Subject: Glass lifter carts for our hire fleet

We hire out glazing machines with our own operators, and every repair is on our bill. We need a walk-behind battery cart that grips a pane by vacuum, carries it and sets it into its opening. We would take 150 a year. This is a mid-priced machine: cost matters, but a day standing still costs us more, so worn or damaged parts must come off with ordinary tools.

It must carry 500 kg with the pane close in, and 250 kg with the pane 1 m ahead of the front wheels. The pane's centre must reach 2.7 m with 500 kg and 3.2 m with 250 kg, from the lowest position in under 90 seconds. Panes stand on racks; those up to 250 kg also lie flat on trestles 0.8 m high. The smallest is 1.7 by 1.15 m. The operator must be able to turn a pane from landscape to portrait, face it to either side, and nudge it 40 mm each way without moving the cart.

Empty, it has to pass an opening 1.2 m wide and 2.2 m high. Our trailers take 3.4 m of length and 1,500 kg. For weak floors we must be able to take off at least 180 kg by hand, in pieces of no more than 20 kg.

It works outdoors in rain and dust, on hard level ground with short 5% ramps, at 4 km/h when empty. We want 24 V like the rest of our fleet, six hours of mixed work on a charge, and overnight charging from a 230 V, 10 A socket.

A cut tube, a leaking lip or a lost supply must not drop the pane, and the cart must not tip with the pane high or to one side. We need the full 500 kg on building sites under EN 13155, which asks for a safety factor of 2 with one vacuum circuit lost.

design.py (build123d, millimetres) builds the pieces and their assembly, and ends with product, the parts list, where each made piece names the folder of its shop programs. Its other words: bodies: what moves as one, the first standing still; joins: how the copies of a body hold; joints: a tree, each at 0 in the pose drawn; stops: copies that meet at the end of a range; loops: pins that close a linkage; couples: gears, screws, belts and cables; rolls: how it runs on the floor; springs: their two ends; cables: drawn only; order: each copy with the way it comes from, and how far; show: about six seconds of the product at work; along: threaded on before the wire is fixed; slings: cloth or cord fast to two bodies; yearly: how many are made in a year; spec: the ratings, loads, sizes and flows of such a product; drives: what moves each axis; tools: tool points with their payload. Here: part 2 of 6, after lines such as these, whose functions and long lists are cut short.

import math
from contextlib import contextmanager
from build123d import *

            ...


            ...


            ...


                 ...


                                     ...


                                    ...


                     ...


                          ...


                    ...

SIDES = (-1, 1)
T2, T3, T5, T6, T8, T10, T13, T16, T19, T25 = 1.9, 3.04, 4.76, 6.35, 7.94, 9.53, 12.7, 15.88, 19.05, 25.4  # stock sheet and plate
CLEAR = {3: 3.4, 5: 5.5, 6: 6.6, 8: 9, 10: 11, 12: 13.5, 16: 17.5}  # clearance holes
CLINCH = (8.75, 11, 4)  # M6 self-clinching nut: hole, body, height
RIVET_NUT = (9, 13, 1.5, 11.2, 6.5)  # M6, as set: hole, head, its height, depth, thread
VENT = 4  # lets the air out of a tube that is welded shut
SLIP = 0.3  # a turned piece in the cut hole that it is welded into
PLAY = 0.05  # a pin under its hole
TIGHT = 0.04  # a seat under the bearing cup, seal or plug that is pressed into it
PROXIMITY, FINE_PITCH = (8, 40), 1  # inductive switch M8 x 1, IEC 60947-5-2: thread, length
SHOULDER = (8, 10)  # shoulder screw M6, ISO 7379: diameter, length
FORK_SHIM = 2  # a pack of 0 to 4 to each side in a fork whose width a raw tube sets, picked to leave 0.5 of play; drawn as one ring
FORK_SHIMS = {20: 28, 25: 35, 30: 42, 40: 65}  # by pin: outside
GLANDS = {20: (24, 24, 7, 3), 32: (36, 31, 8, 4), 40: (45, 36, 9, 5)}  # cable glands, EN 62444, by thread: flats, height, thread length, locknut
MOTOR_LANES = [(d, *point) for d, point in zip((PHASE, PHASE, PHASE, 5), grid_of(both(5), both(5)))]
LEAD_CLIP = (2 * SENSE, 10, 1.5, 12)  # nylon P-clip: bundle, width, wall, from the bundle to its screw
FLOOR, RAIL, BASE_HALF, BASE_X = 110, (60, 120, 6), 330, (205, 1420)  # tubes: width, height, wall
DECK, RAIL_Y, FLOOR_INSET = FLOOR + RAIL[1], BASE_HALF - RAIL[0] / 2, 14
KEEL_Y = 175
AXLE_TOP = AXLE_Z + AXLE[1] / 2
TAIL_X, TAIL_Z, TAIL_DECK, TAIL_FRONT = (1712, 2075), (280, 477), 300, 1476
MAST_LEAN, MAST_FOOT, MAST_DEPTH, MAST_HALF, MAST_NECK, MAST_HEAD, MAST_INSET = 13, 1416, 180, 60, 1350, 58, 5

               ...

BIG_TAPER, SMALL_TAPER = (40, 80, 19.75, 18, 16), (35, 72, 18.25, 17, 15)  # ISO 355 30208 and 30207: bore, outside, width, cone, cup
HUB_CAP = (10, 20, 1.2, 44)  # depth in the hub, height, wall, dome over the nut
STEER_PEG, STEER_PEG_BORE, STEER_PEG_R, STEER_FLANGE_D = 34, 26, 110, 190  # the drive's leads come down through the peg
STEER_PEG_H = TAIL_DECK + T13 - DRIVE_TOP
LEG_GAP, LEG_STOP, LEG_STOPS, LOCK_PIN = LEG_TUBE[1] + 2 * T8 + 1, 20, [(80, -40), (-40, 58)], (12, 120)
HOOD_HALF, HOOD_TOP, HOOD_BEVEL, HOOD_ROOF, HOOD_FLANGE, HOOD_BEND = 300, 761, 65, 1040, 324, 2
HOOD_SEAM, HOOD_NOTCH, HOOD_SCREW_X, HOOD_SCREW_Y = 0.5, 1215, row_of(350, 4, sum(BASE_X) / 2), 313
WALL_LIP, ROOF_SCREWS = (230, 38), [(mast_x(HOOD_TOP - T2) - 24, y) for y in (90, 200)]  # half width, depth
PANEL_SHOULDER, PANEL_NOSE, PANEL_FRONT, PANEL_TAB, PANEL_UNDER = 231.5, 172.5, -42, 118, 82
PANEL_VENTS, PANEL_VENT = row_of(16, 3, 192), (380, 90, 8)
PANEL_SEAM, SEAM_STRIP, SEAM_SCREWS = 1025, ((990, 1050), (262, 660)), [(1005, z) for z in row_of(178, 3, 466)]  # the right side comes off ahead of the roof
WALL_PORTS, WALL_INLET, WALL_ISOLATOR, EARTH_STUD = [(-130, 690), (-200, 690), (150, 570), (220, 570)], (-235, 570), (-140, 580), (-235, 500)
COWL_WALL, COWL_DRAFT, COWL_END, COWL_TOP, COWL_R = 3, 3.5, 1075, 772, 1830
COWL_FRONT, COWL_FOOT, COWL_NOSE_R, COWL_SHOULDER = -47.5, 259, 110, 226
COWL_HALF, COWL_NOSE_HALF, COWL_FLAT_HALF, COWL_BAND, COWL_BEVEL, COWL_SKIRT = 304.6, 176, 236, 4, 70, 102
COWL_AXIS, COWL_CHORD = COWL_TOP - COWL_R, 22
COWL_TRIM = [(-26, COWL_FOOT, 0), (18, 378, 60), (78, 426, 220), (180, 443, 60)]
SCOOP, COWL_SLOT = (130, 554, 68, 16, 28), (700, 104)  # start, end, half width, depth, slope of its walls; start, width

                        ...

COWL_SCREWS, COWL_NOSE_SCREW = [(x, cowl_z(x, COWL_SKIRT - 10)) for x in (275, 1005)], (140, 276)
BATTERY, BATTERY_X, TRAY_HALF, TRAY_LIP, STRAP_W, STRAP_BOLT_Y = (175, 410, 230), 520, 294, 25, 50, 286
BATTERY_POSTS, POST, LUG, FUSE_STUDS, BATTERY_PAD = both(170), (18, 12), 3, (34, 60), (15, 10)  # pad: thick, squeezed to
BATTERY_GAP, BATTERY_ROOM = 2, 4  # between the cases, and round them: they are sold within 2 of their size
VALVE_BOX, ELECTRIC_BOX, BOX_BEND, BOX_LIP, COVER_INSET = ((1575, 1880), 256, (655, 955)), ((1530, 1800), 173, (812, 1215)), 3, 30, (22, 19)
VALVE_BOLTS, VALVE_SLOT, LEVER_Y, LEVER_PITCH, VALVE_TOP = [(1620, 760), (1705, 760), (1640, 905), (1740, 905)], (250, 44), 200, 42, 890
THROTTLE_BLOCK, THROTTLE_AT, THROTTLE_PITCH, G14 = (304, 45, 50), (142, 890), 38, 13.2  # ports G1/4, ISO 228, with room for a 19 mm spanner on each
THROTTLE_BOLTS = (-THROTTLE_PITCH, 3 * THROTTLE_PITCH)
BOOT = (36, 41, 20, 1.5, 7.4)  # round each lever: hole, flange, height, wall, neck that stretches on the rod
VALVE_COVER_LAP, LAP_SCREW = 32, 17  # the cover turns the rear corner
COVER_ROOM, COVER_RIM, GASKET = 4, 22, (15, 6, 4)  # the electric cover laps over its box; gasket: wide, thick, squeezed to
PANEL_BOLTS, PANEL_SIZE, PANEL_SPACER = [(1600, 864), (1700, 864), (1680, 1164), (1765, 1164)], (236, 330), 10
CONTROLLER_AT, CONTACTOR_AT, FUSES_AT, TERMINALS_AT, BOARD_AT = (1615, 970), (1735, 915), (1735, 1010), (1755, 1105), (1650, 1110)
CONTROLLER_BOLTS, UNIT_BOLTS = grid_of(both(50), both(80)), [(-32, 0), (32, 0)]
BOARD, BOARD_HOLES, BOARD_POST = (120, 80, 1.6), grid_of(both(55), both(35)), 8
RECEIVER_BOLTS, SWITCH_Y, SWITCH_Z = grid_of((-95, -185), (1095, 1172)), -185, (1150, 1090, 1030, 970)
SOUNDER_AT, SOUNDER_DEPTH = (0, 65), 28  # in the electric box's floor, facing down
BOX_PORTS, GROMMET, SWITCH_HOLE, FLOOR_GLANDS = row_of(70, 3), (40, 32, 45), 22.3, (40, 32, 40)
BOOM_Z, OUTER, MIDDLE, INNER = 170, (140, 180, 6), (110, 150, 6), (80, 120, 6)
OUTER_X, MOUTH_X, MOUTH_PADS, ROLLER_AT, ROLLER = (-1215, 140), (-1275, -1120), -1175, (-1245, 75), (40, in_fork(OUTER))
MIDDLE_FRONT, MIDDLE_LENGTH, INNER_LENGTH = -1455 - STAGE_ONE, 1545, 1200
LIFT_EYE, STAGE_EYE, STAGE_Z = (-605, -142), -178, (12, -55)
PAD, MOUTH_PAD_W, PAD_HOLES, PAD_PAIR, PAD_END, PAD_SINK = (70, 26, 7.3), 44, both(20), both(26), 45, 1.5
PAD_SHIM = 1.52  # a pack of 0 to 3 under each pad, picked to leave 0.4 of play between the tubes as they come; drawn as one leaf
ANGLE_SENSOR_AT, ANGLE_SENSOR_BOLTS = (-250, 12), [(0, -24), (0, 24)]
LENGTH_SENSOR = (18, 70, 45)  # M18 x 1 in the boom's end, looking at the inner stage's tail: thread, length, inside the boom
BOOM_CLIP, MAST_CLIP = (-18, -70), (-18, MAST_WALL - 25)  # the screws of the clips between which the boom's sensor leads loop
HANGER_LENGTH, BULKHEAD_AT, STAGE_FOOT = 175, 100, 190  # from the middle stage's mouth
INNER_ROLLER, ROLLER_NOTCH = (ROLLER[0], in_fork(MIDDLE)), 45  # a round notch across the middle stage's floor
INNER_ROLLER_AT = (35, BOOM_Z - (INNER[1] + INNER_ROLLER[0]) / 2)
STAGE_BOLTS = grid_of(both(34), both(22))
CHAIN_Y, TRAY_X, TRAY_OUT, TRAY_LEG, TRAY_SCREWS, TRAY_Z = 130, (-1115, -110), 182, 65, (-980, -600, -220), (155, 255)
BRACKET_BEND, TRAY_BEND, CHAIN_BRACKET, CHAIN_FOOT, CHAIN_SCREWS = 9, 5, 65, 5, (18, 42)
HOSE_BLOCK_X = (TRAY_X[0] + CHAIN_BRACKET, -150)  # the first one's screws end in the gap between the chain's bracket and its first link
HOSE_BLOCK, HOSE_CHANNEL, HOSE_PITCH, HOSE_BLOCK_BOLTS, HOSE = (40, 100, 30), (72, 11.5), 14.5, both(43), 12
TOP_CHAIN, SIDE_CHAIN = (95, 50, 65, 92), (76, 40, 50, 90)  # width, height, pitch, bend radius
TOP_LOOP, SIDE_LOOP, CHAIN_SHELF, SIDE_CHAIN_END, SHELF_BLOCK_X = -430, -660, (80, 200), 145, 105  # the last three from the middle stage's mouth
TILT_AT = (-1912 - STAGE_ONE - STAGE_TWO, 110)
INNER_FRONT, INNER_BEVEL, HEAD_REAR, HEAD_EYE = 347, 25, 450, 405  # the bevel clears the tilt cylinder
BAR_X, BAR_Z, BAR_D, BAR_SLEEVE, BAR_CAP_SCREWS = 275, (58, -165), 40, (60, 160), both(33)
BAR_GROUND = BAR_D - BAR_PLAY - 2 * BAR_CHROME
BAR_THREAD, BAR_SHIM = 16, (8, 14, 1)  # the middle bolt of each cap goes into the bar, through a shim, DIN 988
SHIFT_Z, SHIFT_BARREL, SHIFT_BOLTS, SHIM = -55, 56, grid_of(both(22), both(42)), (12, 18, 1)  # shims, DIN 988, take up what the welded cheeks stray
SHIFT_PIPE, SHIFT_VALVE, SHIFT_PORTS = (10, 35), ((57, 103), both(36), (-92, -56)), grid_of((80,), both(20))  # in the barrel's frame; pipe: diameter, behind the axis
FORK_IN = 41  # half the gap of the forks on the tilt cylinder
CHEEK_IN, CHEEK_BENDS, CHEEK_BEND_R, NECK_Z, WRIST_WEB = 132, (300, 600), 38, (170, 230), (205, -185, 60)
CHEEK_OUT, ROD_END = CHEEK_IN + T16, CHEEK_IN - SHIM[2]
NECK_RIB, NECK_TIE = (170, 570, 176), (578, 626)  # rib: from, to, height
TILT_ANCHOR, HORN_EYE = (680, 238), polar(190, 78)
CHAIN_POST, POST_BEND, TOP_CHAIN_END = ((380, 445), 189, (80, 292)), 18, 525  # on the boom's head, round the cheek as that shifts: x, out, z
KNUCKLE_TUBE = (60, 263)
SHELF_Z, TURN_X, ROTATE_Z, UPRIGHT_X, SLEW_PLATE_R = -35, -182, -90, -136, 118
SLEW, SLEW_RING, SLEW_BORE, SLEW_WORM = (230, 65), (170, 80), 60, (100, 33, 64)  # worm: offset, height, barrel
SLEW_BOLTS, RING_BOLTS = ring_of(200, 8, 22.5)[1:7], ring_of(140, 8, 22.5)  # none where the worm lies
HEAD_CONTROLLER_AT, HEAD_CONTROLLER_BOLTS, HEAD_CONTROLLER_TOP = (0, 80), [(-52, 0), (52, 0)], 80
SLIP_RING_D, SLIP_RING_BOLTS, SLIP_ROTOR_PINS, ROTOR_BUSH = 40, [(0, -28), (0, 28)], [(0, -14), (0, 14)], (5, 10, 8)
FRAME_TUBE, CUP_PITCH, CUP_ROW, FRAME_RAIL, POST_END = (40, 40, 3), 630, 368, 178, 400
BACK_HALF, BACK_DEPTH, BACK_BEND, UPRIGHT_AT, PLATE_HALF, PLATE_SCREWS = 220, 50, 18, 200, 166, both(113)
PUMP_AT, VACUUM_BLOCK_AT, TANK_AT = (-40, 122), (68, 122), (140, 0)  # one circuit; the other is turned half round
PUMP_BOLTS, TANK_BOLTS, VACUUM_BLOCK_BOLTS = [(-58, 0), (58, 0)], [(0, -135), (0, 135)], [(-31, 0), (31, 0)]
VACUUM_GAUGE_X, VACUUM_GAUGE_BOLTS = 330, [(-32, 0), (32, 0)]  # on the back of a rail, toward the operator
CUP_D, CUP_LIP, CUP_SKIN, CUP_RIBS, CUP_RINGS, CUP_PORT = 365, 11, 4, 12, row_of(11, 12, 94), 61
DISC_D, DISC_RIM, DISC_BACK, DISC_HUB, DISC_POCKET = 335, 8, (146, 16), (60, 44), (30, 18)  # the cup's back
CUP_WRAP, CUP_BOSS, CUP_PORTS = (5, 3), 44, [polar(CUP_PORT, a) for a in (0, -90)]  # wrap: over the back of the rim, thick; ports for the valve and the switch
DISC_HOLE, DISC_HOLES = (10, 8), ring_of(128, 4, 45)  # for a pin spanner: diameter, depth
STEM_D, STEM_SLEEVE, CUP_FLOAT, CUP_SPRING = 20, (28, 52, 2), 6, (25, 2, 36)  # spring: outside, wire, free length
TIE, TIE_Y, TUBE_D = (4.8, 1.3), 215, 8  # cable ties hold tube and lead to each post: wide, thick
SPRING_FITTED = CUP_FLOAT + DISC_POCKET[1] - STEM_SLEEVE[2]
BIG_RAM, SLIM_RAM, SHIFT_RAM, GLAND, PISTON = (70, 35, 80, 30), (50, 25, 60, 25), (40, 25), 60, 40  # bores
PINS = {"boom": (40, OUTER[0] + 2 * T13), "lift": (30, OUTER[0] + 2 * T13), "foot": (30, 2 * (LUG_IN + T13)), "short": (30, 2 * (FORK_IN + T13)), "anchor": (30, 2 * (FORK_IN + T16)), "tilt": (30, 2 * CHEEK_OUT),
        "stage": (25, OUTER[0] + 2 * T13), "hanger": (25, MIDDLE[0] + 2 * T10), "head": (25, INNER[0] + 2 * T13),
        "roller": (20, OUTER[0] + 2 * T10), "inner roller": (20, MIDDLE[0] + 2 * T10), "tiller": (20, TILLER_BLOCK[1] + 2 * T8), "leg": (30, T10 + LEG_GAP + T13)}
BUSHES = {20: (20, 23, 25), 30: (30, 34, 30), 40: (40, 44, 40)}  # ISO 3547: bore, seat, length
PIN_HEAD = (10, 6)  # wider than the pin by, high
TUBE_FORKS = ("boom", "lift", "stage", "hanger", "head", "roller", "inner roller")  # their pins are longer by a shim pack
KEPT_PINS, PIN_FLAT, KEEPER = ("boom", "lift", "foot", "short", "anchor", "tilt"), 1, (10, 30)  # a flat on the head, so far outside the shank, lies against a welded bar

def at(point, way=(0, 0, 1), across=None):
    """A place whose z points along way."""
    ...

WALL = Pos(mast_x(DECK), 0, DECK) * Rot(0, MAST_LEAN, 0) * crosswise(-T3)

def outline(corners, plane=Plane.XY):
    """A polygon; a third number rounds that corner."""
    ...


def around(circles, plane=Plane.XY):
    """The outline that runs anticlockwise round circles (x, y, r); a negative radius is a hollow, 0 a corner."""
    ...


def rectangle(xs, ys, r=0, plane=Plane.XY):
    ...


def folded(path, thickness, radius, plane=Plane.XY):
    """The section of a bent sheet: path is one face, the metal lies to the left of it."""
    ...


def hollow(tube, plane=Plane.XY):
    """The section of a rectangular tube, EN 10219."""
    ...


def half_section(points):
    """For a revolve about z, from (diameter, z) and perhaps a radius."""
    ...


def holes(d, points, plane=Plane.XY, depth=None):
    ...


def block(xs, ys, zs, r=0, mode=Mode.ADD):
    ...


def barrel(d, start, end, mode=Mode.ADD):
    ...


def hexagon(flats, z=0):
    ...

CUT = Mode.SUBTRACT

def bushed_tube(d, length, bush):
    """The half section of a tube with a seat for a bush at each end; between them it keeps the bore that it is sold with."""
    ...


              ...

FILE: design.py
def make_hood_wall():
    """Welded to the mast; the lip at its top takes the roof's screws."""
    inside, top, (half, lip) = HOOD_HALF - T2 - HOOD_SEAM, slope(HOOD_TOP - T2), WALL_LIP
    knee, tail = slope(HOOD_TOP - HOOD_BEVEL - 2), slope(TAIL_Z[1] + T13 + 3)
    face = [(KEEL_Y + 2, tail), (KEEL_Y + 2, 5), (inside, 5), (inside, knee, 3), (inside - HOOD_BEVEL + 13, top - 12), (half, top - 12), (half, top + 1)]
    with BuildPart() as p:
        extrude(folded([(top - lip * sin(MAST_LEAN), T3 - lip * cos(MAST_LEAN)), (top, T3), (0, T3)], T3, BOX_BEND, Plane.YZ), amount=half, both=True)
        extrude(outline(mirrored(face)), amount=lip, both=True, mode=Mode.INTERSECT)
        extrude(outline(mirrored(face[:-2])), amount=T3)
        holes(GROMMET[0], [(y, slope(z)) for y, z in WALL_PORTS])
        holes(SWITCH_HOLE, [(y, slope(z)) for y, z in (WALL_INLET, WALL_ISOLATOR)])
        holes(6, [(EARTH_STUD[0], slope(EARTH_STUD[1]))])
        holes(CLINCH[0], [(x, s * y) for x, y in ROOF_SCREWS for s in SIDES], Plane(WALL.inverse() * Pos(0, 0, HOOD_TOP - T2)), 5)
    return p.part


def side_panel():
    """The far half of the hood: roof, bevel, long side and flange; shoulder, nose side and the tab that takes the cowl's nose."""
    foot, eave, start, tab, rear = DECK + T2 + HOOD_BEND, HOOD_TOP - 4, PANEL_SHOULDER + 10, COWL_NOSE_SCREW[1] + 16, BASE_X[1] - 15
    section = [(HOOD_FLANGE, DECK + T2), (HOOD_HALF, DECK + T2), (HOOD_HALF, HOOD_TOP - HOOD_BEVEL), (HOOD_HALF - HOOD_BEVEL, HOOD_TOP), (HOOD_SEAM, HOOD_TOP)]
    plan = [(start, HOOD_HALF), (PANEL_SHOULDER, HOOD_HALF), (PANEL_SHOULDER, PANEL_NOSE), (PANEL_FRONT, PANEL_NOSE), (PANEL_FRONT, PANEL_TAB)]
    with BuildSketch(Plane.XZ) as side:
        with BuildLine():
            ends = [(x, cowl_z(x, PANEL_UNDER)) for x in (start, HOOD_ROOF)]
            Polyline(ends[1], (HOOD_ROOF, HOOD_TOP + 1), (mast_x(eave), HOOD_TOP + 1), (mast_x(eave), eave), (mast_x(foot), foot), (rear, foot), (rear, DECK - 1), (start + 10, DECK - 1), (start + 10, foot),
                     (COWL_FRONT, foot), (COWL_FRONT, tab), (-28, tab), *[(x - 12, z + 15) for x, z, _ in COWL_TRIM[1:]], (PANEL_SHOULDER - 10, ends[0][1]), ends[0])
            RadiusArc(*ends, COWL_R - PANEL_UNDER)
        make_face()
    with BuildPart() as p:
        extrude(folded(section, T2, HOOD_BEND, Plane.YZ.offset(start)), amount=mast_x(HOOD_TOP))
        extrude(folded(plan, T2, HOOD_BEND, Plane.XY.offset(foot)), amount=HOOD_TOP - DECK)
        extrude(side.sketch, amount=BASE_HALF, both=True, mode=Mode.INTERSECT)
        block((COWL_FRONT, start), (0, KEEL_Y + 3), (DECK, AXLE_TOP), mode=CUT)
        with BuildSketch(Plane.XY.offset(eave)):
            with Locations((HOOD_ROOF, 0)):
                SlotOverall(2 * (HOOD_NOTCH - HOOD_ROOF), COWL_SLOT[1])
        extrude(amount=10, mode=CUT)
        holes(CLEAR[6] + 0.4, [(x, HOOD_SCREW_Y) for x in HOOD_SCREW_X], Plane.XY.offset(DECK), 5)
        holes(CLEAR[6] + 0.4, ROOF_SCREWS, Plane.XY.offset(HOOD_TOP), 5)
        holes(CLINCH[0], COWL_SCREWS, Plane.XZ)
        holes(CLINCH[0], [COWL_NOSE_SCREW], Plane.YZ.offset(PANEL_FRONT), 5)
        with BuildSketch(Plane.XZ):
            with Locations(*[(x, PANEL_VENT[0]) for x in PANEL_VENTS]):
                SlotOverall(*PANEL_VENT[1:], rotation=90)
        extrude(amount=KEEL_Y, both=True, mode=CUT)
    return p.part


def make_right_panel():
    with BuildPart() as p:
        add(side_panel())
        split(bisect_by=Plane.YZ.offset(PANEL_SEAM - HOOD_SEAM), keep=Keep.BOTTOM)
        holes(CLEAR[6] + 0.4, SEAM_SCREWS, Plane.XZ)
    return p.part


def make_right_roof():
    with BuildPart() as p:
        add(side_panel())
        split(bisect_by=Plane.YZ.offset(PANEL_SEAM))
    return p.part


def make_seam_strip():
    with BuildPart() as p:
        extrude(rectangle(*SEAM_STRIP, 3), amount=T2)
        holes(CLINCH[0], SEAM_SCREWS)
    return p.part


def make_left_panel():
    with BuildPart() as p:
        add(side_panel())
        mirror(about=Plane.XZ, mode=Mode.REPLACE)
    return p.part


def cowl_skin(o, end):
    """The cowl as a solid, o inside its outer skin: the middle band with the nose, the bevelled shoulders, and the scoop."""
    hinge = Axis((COWL_END, 0, COWL_AXIS), (0, -1, 0))
    front = [(COWL_FRONT + o + (z - COWL_FOOT) * tan(COWL_DRAFT), z) for z in (150, 900)]
    with BuildPart() as nose:
        with BuildSketch(Plane.XZ) as side:
            with Locations((COWL_END, COWL_AXIS)):
                Circle(COWL_R - o)
            Polygon(front[0], (end, 150), (end, 900), front[1], align=None, mode=Mode.INTERSECT)
            fillet(side.vertices().sort_by(Axis.X)[1], COWL_NOSE_R - o)
        extrude(amount=COWL_HALF, both=True)
        flanks = mirrored([(COWL_NOSE_HALF - o - up * tan(COWL_DRAFT), up) for up in (-800, 300)])
        extrude(outline(flanks, Plane((0, 0, cowl_z(0)), x_dir=(0, 1, 0), z_dir=(cos(COWL_CHORD), 0, sin(COWL_CHORD)))), amount=1500, both=True, mode=Mode.INTERSECT)
        fillet([e for e in nose.edges() if abs(e.center().Y) > 100 and e.center().Z > 160 and e.center().X < end - 1], 9 - o)
    with BuildPart() as wide:
        skirt = [(COWL_HALF - o + (under - COWL_SKIRT) * tan(COWL_DRAFT), COWL_TOP - under) for under in (250, COWL_BEVEL + o * tan(22.5))]
        revolve(outline(mirrored([skirt[0], (*skirt[1], 12 - o), (COWL_FLAT_HALF - o * tan(22.5), COWL_TOP - COWL_BAND - o, 12 - o)]), Plane.YZ.offset(COWL_END)), hinge, 40)
        if end > COWL_END:
            extrude(wide.faces().sort_by(Axis.X)[-1], amount=end - COWL_END)
        split(bisect_by=Plane((COWL_SHOULDER + o, 0, cowl_z(COWL_SHOULDER, COWL_SKIRT)), z_dir=(cos(COWL_DRAFT), 0, -sin(COWL_DRAFT))))
        fillet(wide.faces().sort_by(Axis.X)[0].edges().sort_by(Axis.Z)[1:], 7 - o)
    start, stop, half, deep, slant = SCOOP
    with BuildPart() as scoop:
        revolve(outline(mirrored([(half + up / tan(slant) + o * tan(slant / 2), COWL_TOP + up - o) for up in (0, 40)]), Plane.YZ.offset(COWL_END)), hinge, 35)
    with BuildPart() as skin:
        add(nose.part)
        add(wide.part)
        fillet([e for e in skin.edges(Select.NEW) if e.center().X < end - 1 and e.center().Z > cowl_z(e.center().X, 240)], 5 + o)
        dipped = scoop.part.rotate(Axis((start, 0, cowl_z(start)), (0, 1, 0)), math.degrees(deep / (stop - start)))
        back = Plane((stop, 0, cowl_z(stop, deep)), z_dir=(-sin(slant + 16), 0, cos(slant + 16)))
        add(dipped.split(back.offset(-o)), mode=CUT)
    return skin.part


def cowl_under(end):
    """All that lies below the cowl's trimmed edge, in side view."""
    with BuildSketch(Plane.XZ) as sketch:
        with BuildLine():
            ends = [(x, cowl_z(x, COWL_SKIRT)) for x in (COWL_SHOULDER + 10, end)]
            level = Vector(ends[0]) - Vector(polar(20, COWL_CHORD))  # the shoulder's edge lies level on the router
            Polyline(ends[1], (end, 100), (-140, 100), (-140, COWL_FOOT), *[(x, z) for x, z, _ in COWL_TRIM], level, ends[0])
            RadiusArc(*ends, COWL_R - COWL_SKIRT)
        make_face()
        for x, z, r in COWL_TRIM[1:]:
            fillet(sketch.vertices().sort_by_distance((x, z, 0))[0], r)
    return sketch.sketch


def cowl_trim_plane():
    """The plane on which the cowl lies for the router: along its chord, through the foot of the shoulder."""
    return Plane((COWL_SHOULDER, 0, cowl_z(COWL_SHOULDER, COWL_SKIRT)), x_dir=(cos(COWL_CHORD), 0, sin(COWL_CHORD)), z_dir=(-sin(COWL_CHORD), 0, cos(COWL_CHORD)))


def cowl_slot_start():
    return cowl_trim_plane().to_local_coords(Vector(COWL_SLOT[0], 0, cowl_z(COWL_SLOT[0]))).X


def make_cowl():
    with BuildPart() as p:
        add(cowl_skin(0, COWL_END))
        add(cowl_skin(COWL_WALL, COWL_END + 20), mode=CUT)
        extrude(cowl_under(COWL_END + 20), amount=BASE_HALF, both=True, mode=CUT)
        with BuildSketch(cowl_trim_plane()):
            with Locations((cowl_slot_start() + 300, 0)):
                SlotOverall(600, COWL_SLOT[1])
        extrude(amount=300, both=True, mode=CUT)
        holes(7, COWL_SCREWS, Plane.XZ)
        holes(7, [(y, COWL_NOSE_SCREW[1]) for y in both(COWL_NOSE_SCREW[0])], Plane.YZ.offset(COWL_FRONT), 8)
    return p.part


def make_battery_tray():
    half = BATTERY[0] + BATTERY_GAP / 2 + BATTERY_ROOM + T3
    with BuildPart() as p:
        extrude(folded([(-half, TRAY_LIP), (-half, 0), (half, 0), (half, TRAY_LIP)], T3, BOX_BEND, Plane.XZ), amount=TRAY_HALF, both=True)
        holes(CLEAR[6] + 0.4, [(0, y) for y in both(STRAP_BOLT_Y)])
    return p.part


def make_battery_strap():
    side = BATTERY[1] / 2 + BATTERY_ROOM
    with BuildPart() as p:
        extrude(folded(mirrored([(-TRAY_HALF, 0), (-side, 0), (-side, BATTERY[2] + BATTERY_PAD[1])]), T3, BOX_BEND, Plane.YZ), amount=STRAP_W / 2, both=True)
        holes(CLEAR[6] + 0.4, [(0, y) for y in both(STRAP_BOLT_Y)])
    return p.part


def make_battery_pad():
    with BuildPart() as p:
        block(both(STRAP_W / 2), both(BATTERY[1] / 2 - 10), (0, BATTERY_PAD[0]))
    return p.part


# ---------------------------------------------------------------- valve box and electric box
def box_size(box):
    """Half the length, the depth, half the height."""
    return (box[0][1] - box[0][0]) / 2, box[1], (box[2][1] - box[2][0]) / 2


def box_middle(box): return sum(box[0]) / 2, sum(box[2]) / 2
def cover_screws(box): return grid_of(both(box_size(box)[0] - COVER_INSET[0]), both(box_size(box)[2] - COVER_INSET[1]))


def box_walls(box, s, short=0):
    """The section of a box's back, front and rear, from the mast's face toward side s; short: room at the rear for a cover's bend."""
    (front, rear), depth, (low, _) = box
    return folded([(front, s * depth), (front, 0), (rear, 0), (rear, s * (depth - short))][::s], T3, BOX_BEND, Plane.XY.offset(low))


def box_lid(box):
    """Top or floor of a box, with the lip that takes the cover's screws; y runs out from the mast."""
    half, depth, _ = box_size(box)
    inside = half - T3
    with BuildPart() as p:
        extrude(folded([(depth, -BOX_LIP), (depth, 0), (T3, 0)], T3, BOX_BEND, Plane.YZ), amount=inside, both=True)
        chamfer(p.edges().filter_by(Axis.Z).group_by(Axis.Y)[0], BOX_BEND + 1)
        holes(CLINCH[0], [(x, -COVER_INSET[1]) for x in both(half - COVER_INSET[0])], Plane.XZ)
    return p.part


def lap_screws(): return [(VALVE_BOX[1] - LAP_SCREW, z) for z in both(box_size(VALVE_BOX)[2] - COVER_INSET[1], box_middle(VALVE_BOX)[1])]


def make_valve_box():
    with BuildPart() as p:
        extrude(box_walls(VALVE_BOX, 1, HOOD_BEND), amount=2 * box_size(VALVE_BOX)[2])
        holes(CLEAR[8], VALVE_BOLTS, Plane.XZ)
        holes(CLINCH[0], [(THROTTLE_AT[0] - MAST_HALF + y, THROTTLE_AT[1]) for y in THROTTLE_BOLTS] + lap_screws(), Plane.YZ.offset(VALVE_BOX[0][1]), 5)
    return p.part


def make_valve_box_lid():
    with BuildPart() as p:
        add(box_lid(VALVE_BOX))
        holes(BOOT[0], [(x, LEVER_Y - MAST_HALF) for x in row_of(LEVER_PITCH, 5)])
    return p.part


def make_valve_box_floor():
    with BuildPart() as p:
        add(box_lid(VALVE_BOX))
        block(both(VALVE_SLOT[0] / 2), both(VALVE_SLOT[1] / 2, LEVER_Y - MAST_HALF), (-T3, 0), 10, CUT)  # for the hoses
    return p.part


def make_valve_cover():
    (half, depth, high), middle = box_size(VALVE_BOX), box_middle(VALVE_BOX)[1]
    with BuildPart() as p:
        extrude(folded([(-half, 0), (half, 0), (half, -VALVE_COVER_LAP)], T2, HOOD_BEND, Plane.XZ), amount=high, both=True)
        block(both(2 * T2, half), both(THROTTLE_BLOCK[2] / 2 + 2, middle - THROTTLE_AT[1]), (-VALVE_COVER_LAP, -LAP_SCREW), mode=CUT)  # round the throttle block
        holes(CLEAR[6] + 0.4, cover_screws(VALVE_BOX))
        holes(CLEAR[6] + 0.4, [(middle - z, y - depth) for y, z in lap_screws()], Plane.YZ.offset(half), 5)
    return p.part


def make_throttle_block():
    length, width, height = THROTTLE_BLOCK
    ports = [(x, 0) for x in row_of(THROTTLE_PITCH, 8)]
    with BuildPart() as p:
        Box(length, width, height)
        holes(11.8, ports)
        for face in both(height / 2):
            holes(G14, ports, Plane.XY.offset(face), 15)
        holes(CLEAR[6], [(x, 0) for x in THROTTLE_BOLTS], Plane.XZ)
    return p.part


def make_electric_box():
    front, rear = ELECTRIC_BOX[0]
    with BuildPart() as p:
        extrude(box_walls(ELECTRIC_BOX, -1), amount=2 * box_size(ELECTRIC_BOX)[2])
        holes(CLEAR[8], PANEL_BOLTS, Plane.XZ)
        holes(CLEAR[5], [(y + MAST_HALF, z) for y, z in RECEIVER_BOLTS], Plane.YZ.offset(front), 5)
        holes(SWITCH_HOLE, [(SWITCH_Y + MAST_HALF, z) for z in SWITCH_Z], Plane.YZ.offset(rear), 5)  # IEC 60947-5-1, 22 mm
    return p.part


def make_electric_box_top():
    with BuildPart() as p:
        add(box_lid(ELECTRIC_BOX))
        holes(20 + SLIP, [(x, -SWITCH_Y - MAST_HALF) for x in BOX_PORTS[:2]])
        holes(SWITCH_HOLE, [(BOX_PORTS[2], -SWITCH_Y - MAST_HALF)])  # for the aerial
    return p.part


def make_electric_box_floor():
    with BuildPart() as p:
        add(box_lid(ELECTRIC_BOX))
        for x, d in zip(BOX_PORTS, FLOOR_GLANDS):
            holes(d + SLIP, [(x, -SWITCH_Y - MAST_HALF)])
        holes(SWITCH_HOLE, [SOUNDER_AT])
    return p.part


def make_electric_cover():
    """A pan whose rim laps over the box all round; its corners are open, outside the gasket."""
    half, _, high = box_size(ELECTRIC_BOX)
    with BuildPart() as p:
        for plane, across, along in ((Plane.XZ, half, high), (Plane.YZ, high, half)):
            extrude(folded(mirrored([(-across - COVER_ROOM, T2 - COVER_RIM), (-across - COVER_ROOM, 0)]), T2, HOOD_BEND, plane), amount=along, both=True)
        holes(CLEAR[6] + 0.4, cover_screws(ELECTRIC_BOX))
    return p.part


def make_cover_gasket():
    """As it is sold; z = 0 is the cover's inside."""
    (half, _, high), (width, thickness, _) = box_size(ELECTRIC_BOX), GASKET
    x, y = half + COVER_ROOM - HOOD_BEND, high + COVER_ROOM - HOOD_BEND
    with BuildPart() as p:
        block(both(x), both(y), (-thickness, 0), 4)
        block(both(x - width), both(y - width), (-thickness, 0), mode=CUT)
    return p.part


def moved(points, to): return [(to[0] + x, to[1] + y) for x, y in points]


UNIT_SCREWS = moved(CONTROLLER_BOLTS, CONTROLLER_AT) + moved(UNIT_BOLTS, CONTACTOR_AT) + moved(UNIT_BOLTS, FUSES_AT) + moved([point[::-1] for point in UNIT_BOLTS], TERMINALS_AT)


def make_mounting_plate():
    """Thick enough for its threads, and to spread the controller's heat."""
    x, z = box_middle(ELECTRIC_BOX)
    with BuildPart() as p:
        extrude(rectangle(both(PANEL_SIZE[0] / 2, x), both(PANEL_SIZE[1] / 2, z), 5), amount=T6)
        holes(CLEAR[8], PANEL_BOLTS)
        holes(5, UNIT_SCREWS)
        holes(3, moved(BOARD_HOLES, BOARD_AT))
    return p.part


def make_relay_board():
    with BuildPart() as p:
        extrude(rectangle(both(BOARD[0] / 2), both(BOARD[1] / 2)), amount=BOARD[2])
        holes(3.2, BOARD_HOLES)
    return p.part


# ---------------------------------------------------------------- boom
def pad_holes(x, across=(0,)): return grid_of([x + h for h in PAD_HOLES], across)
def pad_plate_holes(x, z=0): return moved([*pad_holes(0, PAD_PAIR), (0, 0)], (x, z))


def tail_rows(tube):
    """The pads on a stage's tail stand in pairs at the edges of each flat, clear of the outer tube's seam: across the sides, and across top and bottom."""
    width, height, wall = tube
    return [both(size / 2 - 2 * wall - PAD[1] / 2) for size in (height, width)]


def make_outer_boom():
    width, height, wall = OUTER
    with BuildPart() as p:
        extrude(hollow(OUTER, Plane.YZ.offset(OUTER_X[0])), amount=OUTER_X[1] - OUTER_X[0])
        holes(6, pad_plate_holes(MOUTH_PADS), Plane.XZ)
        holes(6, pad_holes(MOUTH_PADS), Plane.XY.offset(height / 2), 2 * wall)
        for s, z in zip(SIDES, TRAY_Z):
            holes(6, [(x, z - s * (TRAY_LEG - 15) - BOOM_Z) for x in TRAY_SCREWS], Plane.XZ.offset(-s * width / 2), 2 * wall)
    return p.part


def make_boom_end():
    with BuildPart() as p:
        extrude(rectangle(both(OUTER[0] / 2 - 2), both(OUTER[1] / 2 - 2), 10), amount=T5)
        holes(2 * VENT, [(0, OUTER[2] + VENT - OUTER[1] / 2)])  # drains the raised boom
        holes(LENGTH_SENSOR[0], [(0, 0)])
        holes(5, [BOOM_CLIP])
    return p.part


def make_boom_plate():
    with BuildPart() as p:
        with BuildSketch():
            add(around([(45, 120, 30), (-795, 120, 30), (*LIFT_EYE, 45), (-230, -500, -462), (5, -10, 68)]))
            add(outline([(-728, 72, 8), (-590, -88, 10), (-285, 72, 16)]), mode=CUT)
            with Locations((-85, 85)):
                SlotOverall(196, 44, mode=CUT)
        extrude(amount=T13)
        holes(PINS["boom"][0], [(0, 0)])
        holes(BIG_RAM[3], [LIFT_EYE])
        holes(SLIM_RAM[3], [(STAGE_EYE, STAGE_Z[0])])
        holes(5, moved(ANGLE_SENSOR_BOLTS, ANGLE_SENSOR_AT))
    return p.part


def make_mouth_plate():
    (front, rear), top = MOUTH_X, BOOM_Z + OUTER[1] / 2
    with BuildPart() as p:
        extrude(around([(*ROLLER_AT, ROLLER_AT[0] - front), (rear - 10, 110, 10), (rear, top, 0), (front, top, 0)]), amount=T10)
        holes(PINS["roller"][0], [ROLLER_AT])
        holes(CLEAR[6], pad_plate_holes(MOUTH_PADS, BOOM_Z))
    return p.part


def make_mouth_band():
    with BuildPart() as p:
        extrude(rectangle(MOUTH_X, both(OUTER[0] / 2 + 3)), amount=T6)
        holes(CLEAR[6], pad_holes(MOUTH_PADS))
    return p.part


def make_pad_plate():
    with BuildPart() as p:
        extrude(rectangle(both(42), both(52), 5), amount=T3)
        holes(CLEAR[6], pad_plate_holes(0))
    return p.part


def make_wear_pad():
    with BuildPart() as p:
        block(both(PAD[0] / 2), both(PAD[1] / 2), (0, PAD[2]))
        with Locations(*[(x, 0, PAD[2]) for x in PAD_HOLES]):
            CounterSinkHole(3.2, 6.7 + PAD_SINK, counter_sink_angle=90)
    return p.part


def pad_blank(width, thickness):
    with BuildPart() as p:
        block(both(PAD[0] / 2), both(width / 2), (0, thickness))
        holes(6.4, pad_holes(0))
    return p.part


def make_mouth_pad(): return pad_blank(MOUTH_PAD_W, PAD[2])
def make_mouth_shim(): return pad_blank(MOUTH_PAD_W, PAD_SHIM)
def make_tail_shim(): return pad_blank(PAD[1], PAD_SHIM)


def make_roller():
    with BuildPart() as p:
        revolve(bushed_tube(*ROLLER, BUSHES[20]), Axis.Z)
    return p.part


def make_inner_roller():
    with BuildPart() as p:
        revolve(bushed_tube(*INNER_ROLLER, BUSHES[20]), Axis.Z)
    return p.part


def make_middle_boom():
    with BuildPart() as p:
        extrude(hollow(MIDDLE, Plane.YZ), amount=MIDDLE_LENGTH)
        holes(6, pad_plate_holes(PAD_END) + pad_holes(MIDDLE_LENGTH - PAD_END, tail_rows(MIDDLE)[0]), Plane.XZ)
        holes(ROLLER_NOTCH, moved([INNER_ROLLER_AT], (0, -BOOM_Z)), Plane.XZ)
        holes(6, pad_holes(PAD_END), Plane.XY.offset(MIDDLE[1] / 2), 2 * MIDDLE[2])
        holes(6, pad_holes(MIDDLE_LENGTH - PAD_END, tail_rows(MIDDLE)[1]))
    return p.part


def make_hanger():
    top, low = BOOM_Z + MIDDLE[1] / 2, STAGE_Z[1] - 45
    with BuildPart() as p:
        extrude(outline([(0, top), (0, 70, 30), (BULKHEAD_AT - 14, -35, 30), (BULKHEAD_AT - 14, low, 10), (STAGE_FOOT + 5, low, 20), (STAGE_FOOT + 32, -10, 20), (STAGE_FOOT + 32, 42, 20), (HANGER_LENGTH, 42, 8), (HANGER_LENGTH, top)]), amount=T10)
        holes(SLIM_RAM[3], [(STAGE_FOOT, STAGE_Z[0])])
        holes(PINS["inner roller"][0], [INNER_ROLLER_AT])
        holes(CLEAR[6], pad_plate_holes(PAD_END, BOOM_Z))
    return p.part


def make_middle_band():
    with BuildPart() as p:
        extrude(rectangle((0, 2 * PAD_END), both(MIDDLE[0] / 2)), amount=T6)
        holes(CLEAR[6], pad_holes(PAD_END))
    return p.part


def make_bulkhead():
    z = STAGE_Z[1]
    with BuildPart() as p:
        with BuildSketch():
            add(rectangle(both(MIDDLE[0] / 2), (z - 40, BOOM_Z - MIDDLE[1] / 2)))
            with Locations((0, z - 30)):
                SlotOverall(92, 32, rotation=90, mode=CUT)  # the rod comes up into it
        extrude(amount=T16)
        holes(CLEAR[10], moved(STAGE_BOLTS, (0, z)))
    return p.part


def make_chain_shelf():
    face = -MIDDLE[0] / 2 - T10
    with BuildPart() as p:
        extrude(folded([(face, -40), (face, 0), (-TRAY_OUT, 0)], T5, BRACKET_BEND, Plane.YZ.offset(CHAIN_SHELF[0])), amount=CHAIN_SHELF[1] - CHAIN_SHELF[0])
        holes(5, [(SIDE_CHAIN_END + x, -CHAIN_Y) for x in CHAIN_SCREWS] + [(SHELF_BLOCK_X, y - CHAIN_Y) for y in HOSE_BLOCK_BOLTS])
    return p.part

def make_chain_tray():
    middle = CHAIN_Y - OUTER[0] / 2
    with BuildPart() as p:
        extrude(folded([(TRAY_OUT - OUTER[0] / 2, 0), (0, 0), (0, -TRAY_LEG)], T5, TRAY_BEND, Plane.YZ.offset(TRAY_X[0])), amount=TRAY_X[1] - TRAY_X[0])
        holes(CLEAR[6], [(x, 15 - TRAY_LEG) for x in TRAY_SCREWS], Plane.XZ)
        holes(5, [(TRAY_X[0] + x, middle) for x in CHAIN_SCREWS] + grid_of(HOSE_BLOCK_X, [middle + y for y in HOSE_BLOCK_BOLTS]))
    return p.part


def make_hose_block():
    """A bridge that clamps the hoses on their tray; it lifts off, so that a hose is changed with its fittings on."""
    length, width, height = HOSE_BLOCK
    with BuildPart() as p:
        block(both(length / 2), both(width / 2), (0, height))
        block(both(length / 2), both(HOSE_CHANNEL[0] / 2), (0, HOSE_CHANNEL[1]), mode=CUT)
        holes(CLEAR[5], [(0, y) for y in HOSE_BLOCK_BOLTS])
    return p.part


def make_inner_boom():
    with BuildPart() as p:
        extrude(hollow(INNER, Plane.YZ.offset(INNER_LENGTH)), amount=-INNER_LENGTH - INNER[1])
        split(bisect_by=Plane((0, 0, 0), z_dir=(cos(INNER_BEVEL), 0, -sin(INNER_BEVEL))))
        holes(6, pad_holes(INNER_LENGTH - PAD_END, tail_rows(INNER)[0]), Plane.XZ)
        holes(6, pad_holes(INNER_LENGTH - PAD_END, tail_rows(INNER)[1]))
    return p.part


def make_inner_boom_end():
    """The length sensor's target."""
    with BuildPart() as p:
        extrude(rectangle(both(INNER[0] / 2 - 2), both(INNER[1] / 2 - 2), 10), amount=T5)
        holes(2 * VENT, [(0, INNER[2] + VENT + 1 - INNER[1] / 2)])
    return p.part


def make_head_plate():
    eye = (HEAD_EYE, STAGE_Z[1] - TILT_AT[1])
    with BuildPart() as p:
        extrude(around([(BAR_X, BAR_Z[0], 40), (BAR_X, BAR_Z[1], 45), (*eye, 34), (HEAD_REAR - 10, 20, 10), (HEAD_REAR - 10, 93, 10)]), amount=T13)
        holes(BAR_SLEEVE[0] + SLIP, [(BAR_X, z) for z in BAR_Z])
        with BuildSketch(Pos(BAR_X, SHIFT_Z)):  # open to the front: the shift cylinder goes in with its pipe and valve on
            with Locations((-SHIFT_BARREL / 2, 0)):
                SlotCenterToCenter(SHIFT_BARREL, SHIFT_BARREL + 0.5)
            SlotCenterToCenter(2 * SHIFT_PIPE[1], SHIFT_PIPE[0] + 6)
        extrude(amount=T13, mode=CUT)
        holes(8, moved(SHIFT_BOLTS, (BAR_X, SHIFT_Z)))
        holes(SLIM_RAM[3], [eye])
    return p.part


def make_guide_sleeve():
    with BuildPart() as p:
        revolve(bushed_tube(*BAR_SLEEVE, BUSHES[40]), Axis.Z)
    return p.part


def make_guide_bar():
    d, half = BAR_GROUND, CHEEK_OUT - BAR_SHIM[2]
    end = [(d, half - 3), (d - 3, half), (8, half), (8, half - BAR_THREAD), (0, half - BAR_THREAD)]
    with BuildPart() as p:
        revolve(half_section(end + [(across, -z) for across, z in end[::-1]]), Axis.Z)
    return p.part


def make_bar_cap():
    with BuildPart() as p:
        extrude(around([(0, BAR_CAP_SCREWS[0], 12), (0, 0, 27), (0, BAR_CAP_SCREWS[1], 12), (0, 0, 27)]), amount=T6)
        holes(CLEAR[8], [(0, z) for z in (0, *BAR_CAP_SCREWS)])
    return p.part


# ---------------------------------------------------------------- wrist and head
def cheek():
    """The far cheek: its gooseneck is bent in toward the tilt cylinder's foot."""
    (first, second), (low, high), (x, z) = CHEEK_BENDS, NECK_Z, TILT_ANCHOR
    side = [(-52, -75, 40), (110, -205, 60), (BAR_X + 50, -222, 25), (BAR_X + 50, 112, 15), (BAR_X - 50, 122, 12), (BAR_X - 15, low, 60), (second + 40, low, 60), (x + 38, z - 35, 35),
            (x + 38, z + 38, 36), (x - 25, z + 38, 30), (second + 15, high, 10), (150, high, 50), (15, 135, 80), (-52, 45, 60)]
    with BuildPart() as p:
        extrude(folded([(-60, CHEEK_IN), (first, CHEEK_IN), (second, FORK_IN), (x + 50, FORK_IN)], T16, CHEEK_BEND_R, Plane.XY.offset(low - 20)), amount=200)
        block((-60, BAR_X + 60), (CHEEK_IN, CHEEK_OUT), (-230, low - 20))
        extrude(outline(side, Plane.XZ), amount=CHEEK_OUT, both=True, mode=Mode.INTERSECT)
        holes(BIG_RAM[3], [(0, 0), TILT_ANCHOR], Plane.XZ)
        holes(BAR_D, [(BAR_X, z) for z in BAR_Z], Plane.XZ)
        holes(8, [(BAR_X, z + dz) for z in BAR_Z for dz in BAR_CAP_SCREWS], Plane.XZ)
        holes(CLEAR[12], [(BAR_X, SHIFT_Z)], Plane.XZ)
    return p.part


def make_right_cheek():
    return cheek()


def make_left_cheek():
    with BuildPart() as p:
        add(cheek())
        mirror(about=Plane.XZ, mode=Mode.REPLACE)
    return p.part


def make_wrist_web():
    with BuildPart() as p:
        extrude(rectangle(both(CHEEK_IN), WRIST_WEB[1:]), amount=T13)
    return p.part


def make_neck_rib():
    """Inside a gooseneck: it carries the tilt cylinder's pull across the crank."""
    (first, second), (start, end, _) = CHEEK_BENDS, NECK_RIB
    tip = CHEEK_IN + (FORK_IN - CHEEK_IN) * (end - first) / (second - first)
    with BuildPart() as p:
        extrude(outline([(start, CHEEK_IN), (first, CHEEK_IN, CHEEK_BEND_R + 10), (end, tip), (end, FORK_IN + 2), (first, FORK_IN + 25, 100), (start, CHEEK_IN - 15, 5)]), amount=T13)
    return p.part


def make_neck_tie():
    """Under both goosenecks, where they turn parallel again."""
    with BuildPart() as p:
        extrude(rectangle(NECK_TIE, both(FORK_IN + T16 + 16), 5), amount=T13)
    return p.part


def make_chain_post():
    (front, rear), out, (low, high) = CHAIN_POST
    edge = CHAIN_Y - TOP_CHAIN[0] / 2
    with BuildPart() as p:
        extrude(folded([(INNER[0] / 2 + T13, low), (out, low), (out, high), (edge, high)], T8, POST_BEND, Plane.YZ.offset(front)), amount=rear - front)
        block((rear, TOP_CHAIN_END + CHAIN_BRACKET), (edge, out - POST_BEND - 2 * T8), (high - T8, high))
        holes(5, [(TOP_CHAIN_END + x, CHAIN_Y) for x in CHAIN_SCREWS])
    return p.part


def make_knuckle_tube():
    with BuildPart() as p:
        revolve(bushed_tube(*KNUCKLE_TUBE, BUSHES[30]), Axis.Z)
    return p.part


def make_horn():
    tip = TURN_X - SLEW_PLATE_R + 20
    with BuildPart() as p:
        extrude(around([(0, 0, 50), (*HORN_EYE, 34), (35, 75, 135), (-140, 50, -40), (tip + 5, SHELF_Z + 15, 5), (tip, SHELF_Z, 0), (-52, SHELF_Z, 0)]), amount=T13)
        holes(KNUCKLE_TUBE[0] + SLIP, [(0, 0)])
        holes(BIG_RAM[3], [HORN_EYE])
    return p.part


def make_knuckle_shelf():
    with BuildPart() as p:
        with BuildSketch():
            Circle(SLEW_PLATE_R)
            add(rectangle((0, -TURN_X - 54), both(68), 8))
        extrude(amount=T16)
        holes(12, SLEW_BOLTS)
        holes(5, moved(HEAD_CONTROLLER_BOLTS, HEAD_CONTROLLER_AT))
        holes(SLEW_BORE - 10, [(0, 0)])
    return p.part


def make_swivel_rib():
    with BuildPart() as p:
        extrude(outline([(0, 0), (105, 0), (105, -8), (8, -55), (0, -55)]), amount=T13)
    return p.part


def make_swivel_foot():
    with BuildPart() as p:
        extrude(around([(UPRIGHT_X, 100, 0), (UPRIGHT_X, -100, 0), (0, 0, 92)]), amount=T19)
        holes(CLEAR[12], RING_BOLTS)
        holes(SLEW_BORE - 10, [(0, 0)])
    return p.part


def make_swivel_plate():
    with BuildPart() as p:
        barrel(2 * SLEW_PLATE_R, (0, 0, 0), (0, 0, T16))
        holes(12, SLEW_BOLTS)
        holes(SLIP_RING_D + 1, [(0, 0)])
        holes(5, SLIP_RING_BOLTS)
    return p.part


# ---------------------------------------------------------------- cup frame
def turned_too(points): return points + [(-x, -y) for x, y in points]


VACUUM_SCREWS = turned_too(moved(PUMP_BOLTS, PUMP_AT) + moved(TANK_BOLTS, TANK_AT) + moved(VACUUM_BLOCK_BOLTS, VACUUM_BLOCK_AT))


def make_frame_back():
    edge = FRAME_RAIL + 4
    with BuildPart() as p:
        extrude(folded([(-edge, BACK_DEPTH), (-edge, 0), (edge, 0), (edge, BACK_DEPTH)], T8, BACK_BEND, Plane.YZ), amount=BACK_HALF, both=True)
        holes(CLEAR[12], RING_BOLTS)
        holes(12, [(0, 0)])
        holes(ROTOR_BUSH[1], SLIP_ROTOR_PINS)
        holes(5, VACUUM_SCREWS)
    return p.part


def make_frame_rail():
    with BuildPart() as p:
        extrude(hollow(FRAME_TUBE, Plane.YZ), amount=CUP_PITCH - FRAME_TUBE[0] / 2, both=True)
        holes(RIVET_NUT[0], moved(VACUUM_GAUGE_BOLTS, (VACUUM_GAUGE_X, 0)), Plane.XY.offset(-FRAME_TUBE[1] / 2), 2 * FRAME_TUBE[2])
    return p.part


def make_frame_post():
    with BuildPart() as p:
        extrude(hollow(FRAME_TUBE, Plane.YZ), amount=POST_END, both=True)
        holes(STEM_SLEEVE[0], [(x, 0) for x in both(CUP_ROW)])
    return p.part


def make_frame_arm():
    start = FRAME_RAIL + FRAME_TUBE[0] / 2
    with BuildPart() as p:
        extrude(hollow(FRAME_TUBE, Plane.YZ.offset(start)), amount=POST_END - start)
        holes(STEM_SLEEVE[0], [(CUP_ROW, 0)])
    return p.part


def make_frame_upright():
    with BuildPart() as p:
        extrude(hollow(FRAME_TUBE, Plane.YZ), amount=FRAME_RAIL - FRAME_TUBE[0] / 2, both=True)
        holes(RIVET_NUT[0], [(x, 0) for x in PLATE_SCREWS], Plane.XY.offset(FRAME_TUBE[1] / 2), 2 * FRAME_TUBE[2])
    return p.part


def make_stem_sleeve():
    with BuildPart() as p:
        barrel(STEM_SLEEVE[0] - 0.1, (0, 0, -STEM_SLEEVE[1] / 2), (0, 0, STEM_SLEEVE[1] / 2))
        holes(STEM_D, [(0, 0)])
        chamfer(p.edges().filter_by(GeomType.CIRCLE), 0.5)
    return p.part


def make_centre_plate():
    with BuildPart() as p:
        extrude(rectangle(both(BACK_HALF - 4), both(PLATE_HALF), 4), amount=T2)
        holes(CLEAR[6] + 0.4, grid_of(both(UPRIGHT_AT), PLATE_SCREWS))
    return p.part


def make_cup_disc():
    seat = DISC_HUB[1] - DISC_POCKET[1]
    with BuildPart() as p:
        revolve(half_section([(16, 0), (DISC_D - 1, 0), (DISC_D, 0.5), (DISC_D, DISC_RIM), (DISC_D - 24, DISC_RIM), DISC_BACK, (DISC_HUB[0], DISC_BACK[1]), (DISC_HUB[0], DISC_HUB[1] - 1),
                              (DISC_HUB[0] - 2, DISC_HUB[1]), (DISC_POCKET[0], DISC_HUB[1]), (DISC_POCKET[0], seat), (16, seat)]), Axis.Z)
        holes(G14, CUP_PORTS)
        holes(DISC_HOLE[0], DISC_HOLES, Plane.XY.offset(DISC_BACK[1]), DISC_HOLE[1])
    return p.part


def make_cup_pad():
    """The rubber face: sealing lip, rings that grip, and ribs that keep the pane off the floor of the cup.
    It is vulcanised to the disc's face and round its rim, so that no air gets behind it."""
    face, back, edge = -CUP_SKIN, DISC_RIM + CUP_WRAP[1], DISC_D - 2 * CUP_WRAP[0]
    rings = [(2 * (r + dr), face - dz) for r in CUP_RINGS for dr, dz in ((-3, 0), (-1.5, 1.6), (1.5, 1.6), (3, 0))]
    lip = [(DISC_D + 2, face), (CUP_D - 4, -CUP_LIP), (CUP_D, -CUP_LIP), (CUP_D, 2 - CUP_LIP), (DISC_D + 14, 1)]
    wrap = [(DISC_D + 10, back), (edge + 4, back), (edge, DISC_RIM), (DISC_D, DISC_RIM), (DISC_D, 0.5), (DISC_D - 1, 0)]
    with BuildPart() as p:
        revolve(half_section([(0, 0), (0, face - 3.5), (CUP_BOSS - 4, face - 3.5), (CUP_BOSS, face), *rings, *lip, *wrap]), Axis.Z)
        for k in range(CUP_RIBS):
            spoke = Plane.YZ.rotated((0, 0, 360 * (k + 0.5) / CUP_RIBS)).offset(18)
            extrude(outline(mirrored([(4.5, face + 0.5), (2.5, face - 3.5)]), spoke), amount=DISC_D / 2 - 22)
        holes(7, CUP_PORTS)
    return p.part


STEM_SEAT = DISC_HUB[1] - DISC_POCKET[1]
STEM_END = STEM_SEAT + SPRING_FITTED + STEM_SLEEVE[1]


def make_cup_stem():
    d = STEM_D - 0.08
    with BuildPart() as p:
        revolve(half_section([(0, 1), (13, 1), (16, 2.5), (16, STEM_SEAT - 4.15), (13, STEM_SEAT - 4.15), (13, STEM_SEAT), (d, STEM_SEAT), (d, STEM_END - 0.5), (d - 1, STEM_END), (16, STEM_END), (16, STEM_END + 24.5), (13, STEM_END + 26), (0, STEM_END + 26)]), Axis.Z)
    return p.part


def make_cup_spring():
    outside, wire, _ = CUP_SPRING
    with BuildPart() as p:
        barrel(outside, (0, 0, 0), (0, 0, SPRING_FITTED))
        holes(outside - 2 * wire, [(0, 0)])
    return p.part


# ---------------------------------------------------------------- pins
def pin_thread(name): return 16 if PINS[name][0] > 30 else 12
def pin_length(name): return PINS[name][1] + FORK_SHIM * (name in TUBE_FORKS)


def headed_pin(name):
    """The head bears at z = 0 and the shank points to -z; a washer is bolted tight on its end, and does not draw the fork together."""
    d, length = PINS[name][0], pin_length(name)
    head, thread = d + PIN_HEAD[0], pin_thread(name)
    with BuildPart() as p:
        revolve(half_section([(0, PIN_HEAD[1]), (head - 3, PIN_HEAD[1]), (head, PIN_HEAD[1] - 1.5), (head, 0), (d - PLAY, 0), (d - PLAY, 2 - length), (d - 2, -length),
                              (thread, -length), (thread, 2 * thread - length), (0, 2 * thread - length)]), Axis.Z)
        if name in KEPT_PINS:
            split(bisect_by=Plane.YZ.offset(d / 2 + PIN_FLAT), keep=Keep.BOTTOM)
    return p.part


def make_pin_keeper():
    with BuildPart() as p:
        block((0, KEEPER[0]), both(KEEPER[1] / 2), (0, PIN_HEAD[1]))
    return p.part


def make_boom_pin(): return headed_pin("boom")
def make_lift_pin(): return headed_pin("lift")
def make_foot_pin(): return headed_pin("foot")
def make_short_pin(): return headed_pin("short")
def make_anchor_pin(): return headed_pin("anchor")
def make_tilt_pin(): return headed_pin("tilt")
def make_stage_pin(): return headed_pin("stage")
def make_hanger_pin(): return headed_pin("hanger")
def make_head_pin(): return headed_pin("head")
def make_roller_pin(): return headed_pin("roller")
def make_inner_roller_pin(): return headed_pin("inner roller")
def make_tiller_pin(): return headed_pin("tiller")
def make_leg_pin(): return headed_pin("leg")


# ---------------------------------------------------------------- standard parts
HEX_FLATS, SOCKET = {6: 10, 8: 13, 10: 16, 12: 18, 16: 24, 24: 36}, {3: 2, 5: 3, 6: 4, 8: 6, 12: 10, 16: 14}
WASHERS = {"Washer M6": (6.4, 12, 1.6), "Washer M16": (17, 30, 3), "Washer M24": (25, 44, 4), "Large washer M12": (13, 37, 3), "Large washer M16": (17, 50, 3)}


def shank(d, length, start=0):
    return [(0, -length), (d - 1.2, -length), (d, 0.6 - length), (d, start)]


def socket_screw(d, length, head, top, start=0):
    with BuildPart() as p:
        revolve(half_section([*shank(d, length, start), *head, (0, top)]), Axis.Z)
        extrude(hexagon(SOCKET[d], top), amount=-0.45 * d, mode=CUT)
    return p.part


def cap_screw(d, length):
    head = {5: 8.5, 6: 10, 8: 13}.get(d, 1.5 * d)
    return socket_screw(d, length, [(head, 0), (head, 0.9 * d), (head - 0.18 * d, d)], d)


def button_screw(d, length):
    head, height = {3: (5.7, 1.65), 5: (9.5, 2.75), 6: (10.5, 3.3)}[d]
    return socket_screw(d, length, [(head, 0), (head, 0.15 * height), (0.85 * head, 0.6 * height), (0.5 * head, height)], height)


def sunk_screw(d, length):
    return socket_screw(d, length, [(2.24 * d, 0)], 0, -0.62 * d)


def chamfered_hexagon(flats, height):
    corners, bevel = flats / cos(30), flats / 20
    with BuildPart() as p:
        extrude(hexagon(flats), amount=height)
        revolve(half_section([(0, 0), (flats - 0.2, 0), (corners + 0.2, bevel), (corners + 0.2, height - bevel), (flats - 0.2, height), (0, height)]), Axis.Z, mode=Mode.INTERSECT)
    return p.part


def hex_bolt(d, length):
    with BuildPart() as p:
        add(chamfered_hexagon(HEX_FLATS[d], {8: 5.3, 10: 6.4, 12: 7.5, 16: 10}[d]))
        revolve(half_section([*shank(d, length), (0, 0)]), Axis.Z)
    return p.part


def lock_nut(d):
    height, total = {6: (5.2, 7), 16: (14.8, 19.6), 24: (21.5, 28.7)}[d]
    with BuildPart() as p:
        add(chamfered_hexagon(HEX_FLATS[d], height))
        revolve(half_section([(0, height), (1.4 * d, height), (1.2 * d, total), (0, total)]), Axis.Z)
        holes(d, [(0, 0)])
    return p.part


def make_jam_nut():
    with BuildPart() as p:
        add(chamfered_hexagon(HEX_FLATS[16], 8))
        holes(16, [(0, 0)])
    return p.part


def ring(bore, outside, height):
    with BuildPart() as p:
        barrel(outside, (0, 0, 0), (0, 0, height))
        holes(bore, [(0, 0)])
    return p.part


def turned(*points):
    with BuildPart() as p:
        revolve(half_section(points), Axis.Z)
    return p.part


def rod(d, length): return turned((0, 0), (0, -length), (d, -length), (d, 0))
def shim_pack(d): return ring(d + 0.2, FORK_SHIMS[d], FORK_SHIM)
def make_clinch_nut(): return turned((6, -0.9), (8.7, -0.9), (8.7, 0), (CLINCH[1], 0), CLINCH[1:], (6, CLINCH[2]))
def make_earth_stud(): return turned((0, 0), (6, 0), (6, 15.4), (4.8, 16), (0, 16))
def make_shoulder_screw(): return socket_screw(6, 11, [(SHOULDER[0], 0), SHOULDER, (13, SHOULDER[1]), (13, SHOULDER[1] + 5.5)], SHOULDER[1] + 5.5)
def make_lever_knob(): return turned((8, 0), (12, 0), (20, 48, 6), (14, 55), (0, 55), (0, 18), (8, 18))


def make_lock_pin():
    """A sprung ball at its tip keeps it in; that is not drawn."""
    d, length = LOCK_PIN
    with BuildPart() as p:
        revolve(half_section([(0, -length), (d - 4, -length), (d - PLAY, 3 - length), (d - PLAY, 0), (d + 4, 0), (d + 4, 13), (d + 2, 14), (0, 14)]), Axis.Z)
        with Locations(at((0, 0, 25), (0, 1, 0))):
            Torus(17, 1.5)
    return p.part


def make_hub_cap():
    """As it sits: free, its skirt is 0.3 larger."""
    (depth, height, wall, dome), d = HUB_CAP, SMALL_TAPER[1]
    step = height / 2 - 2
    return turned((d - 2 * wall, -depth), (d - 1, -depth), (d, 1 - depth), (d, 0), (d + 5, 0), (d + 5, 2 * wall), (d - 4, 2 * wall), (d - 8, step), (dome, step), (dome - 4, height, 3), (0, height),
                  (0, height - wall), (dome - 4 - 2 * wall, height - wall, 2), (dome - 2 * wall, step - wall), (d - 8 - 2 * wall, step - wall), (d - 4 - 2 * wall, wall), (d - 2 * wall, -wall))


def make_rivet_nut():
    hole, head, height, depth, threaded = RIVET_NUT  # without the collar that folds out behind the wall
    return turned((7.2, height), (head, height), (head, 0), (hole, 0), (hole, -depth), (6, -depth), (6, threaded - depth), (7.2, threaded - depth))


def ring_terminal(hole, eye_d, thickness, length, sleeve):
    """Its barrel points along x."""
    with BuildPart() as p:
        extrude(around([(0, 0, eye_d / 2), (length / 2, 0, sleeve / 4)]), amount=thickness)
        barrel(sleeve, (length / 2, 0, sleeve / 2), (length, 0, sleeve / 2))
        holes(hole, [(0, 0)])
    return p.part


def make_battery_lug(): return ring_terminal(8.4, 20, LUG, 34, 13)
def make_earth_tag(): return ring_terminal(6.4, 12, 0.8, 22, 5)


def lead_holes(lanes):
    for d, x, y in lanes:
        holes(d, [(x, y)])


def cable_gland(d, lanes):
    """Its dome nut squeezes a rubber insert round the leads."""
    flats, height, length, _ = GLANDS[d]
    with BuildPart() as p:
        revolve(half_section([(0, -length), (d, -length), (d, 0.75 * height), (flats - 1, 0.75 * height), (flats - 7, height), (0, height)]), Axis.Z)
        for low, high in ((0, height / 4), (height / 3, 0.75 * height)):
            extrude(hexagon(flats, low), amount=high - low)
        lead_holes(lanes)
    return p.part


def make_lead_bung():
    """Slit, laid round the drive's leads, and pressed up into the steering peg. As it sits: free, it is 1 larger."""
    d = STEER_PEG_BORE + TIGHT
    with BuildPart() as p:
        revolve(half_section([(0, -3), (d + 6, -3), (d + 6, 0), (d, 0), (d, STEER_PEG_H), (d - 1, STEER_PEG_H + 3), (0, STEER_PEG_H + 3)]), Axis.Z)
        lead_holes(MOTOR_LANES)
    return p.part


def make_lead_clip():
    """The origin is under its screw; the leads run along y."""
    bundle, width, wall, reach = LEAD_CLIP
    with BuildPart() as p:
        with BuildSketch(Plane.XZ):
            add(rectangle((-reach, width / 2), (0, 2 * wall)))
            with Locations((-reach, wall + bundle / 2)):
                Circle(bundle / 2 + wall)
                Circle(bundle / 2, mode=CUT)
        extrude(amount=width / 2, both=True)
        holes(CLEAR[5], [(0, 0)])
    return p.part


def make_cable_tie():
    """Round a frame tube that lies along z, and the vacuum tube at its +x side."""
    (width, thickness), (size, _, wall) = TIE, FRAME_TUBE
    corner = size / 2 - 2 * wall
    course = [((size + TUBE_D) / 2, 0, TUBE_D / 2), *[(x, y, 2 * wall) for x, y in ring_of(2 * math.hypot(corner, corner), 4, 45)]]
    with BuildPart() as p:
        extrude(around([(x, y, r + thickness) for x, y, r in course]), amount=width / 2, both=True)
        block(both(4), (size / 2, size / 2 + 6), both(4), 1)  # ratchet head
        extrude(around(course), amount=width, both=True, mode=CUT)
    return p.part


def make_lever_boot():
    """z = 0 is the top of the lid; its folds are drawn as one."""
    hole, flange, height, wall, neck = BOOT
    bore, fold = hole - 2 * wall, height / 2
    return turned((bore, -T3 - 2), (flange - 2, -T3 - 2), (flange, -T3), (hole, -T3), (hole, 0), (flange, 0), (flange, 2), (hole, 3), (hole - 6, fold, 3), (20, fold), (neck + 2 * wall, height - 3), (neck + 2 * wall, height),
                  (neck, height), (neck, height - 4), (20 - wall, fold - wall), (bore - 5, fold - wall, 2), (bore, 2))


def thin_nut(d, flats, height):
    with BuildPart() as p:
        extrude(hexagon(flats), amount=height)
        holes(d, [(0, 0)])
    return p.part


def gland_nut(d): return thin_nut(d, GLANDS[d][0], GLANDS[d][3])
def make_switch_nut(): return thin_nut(PROXIMITY[0], 13, 4)
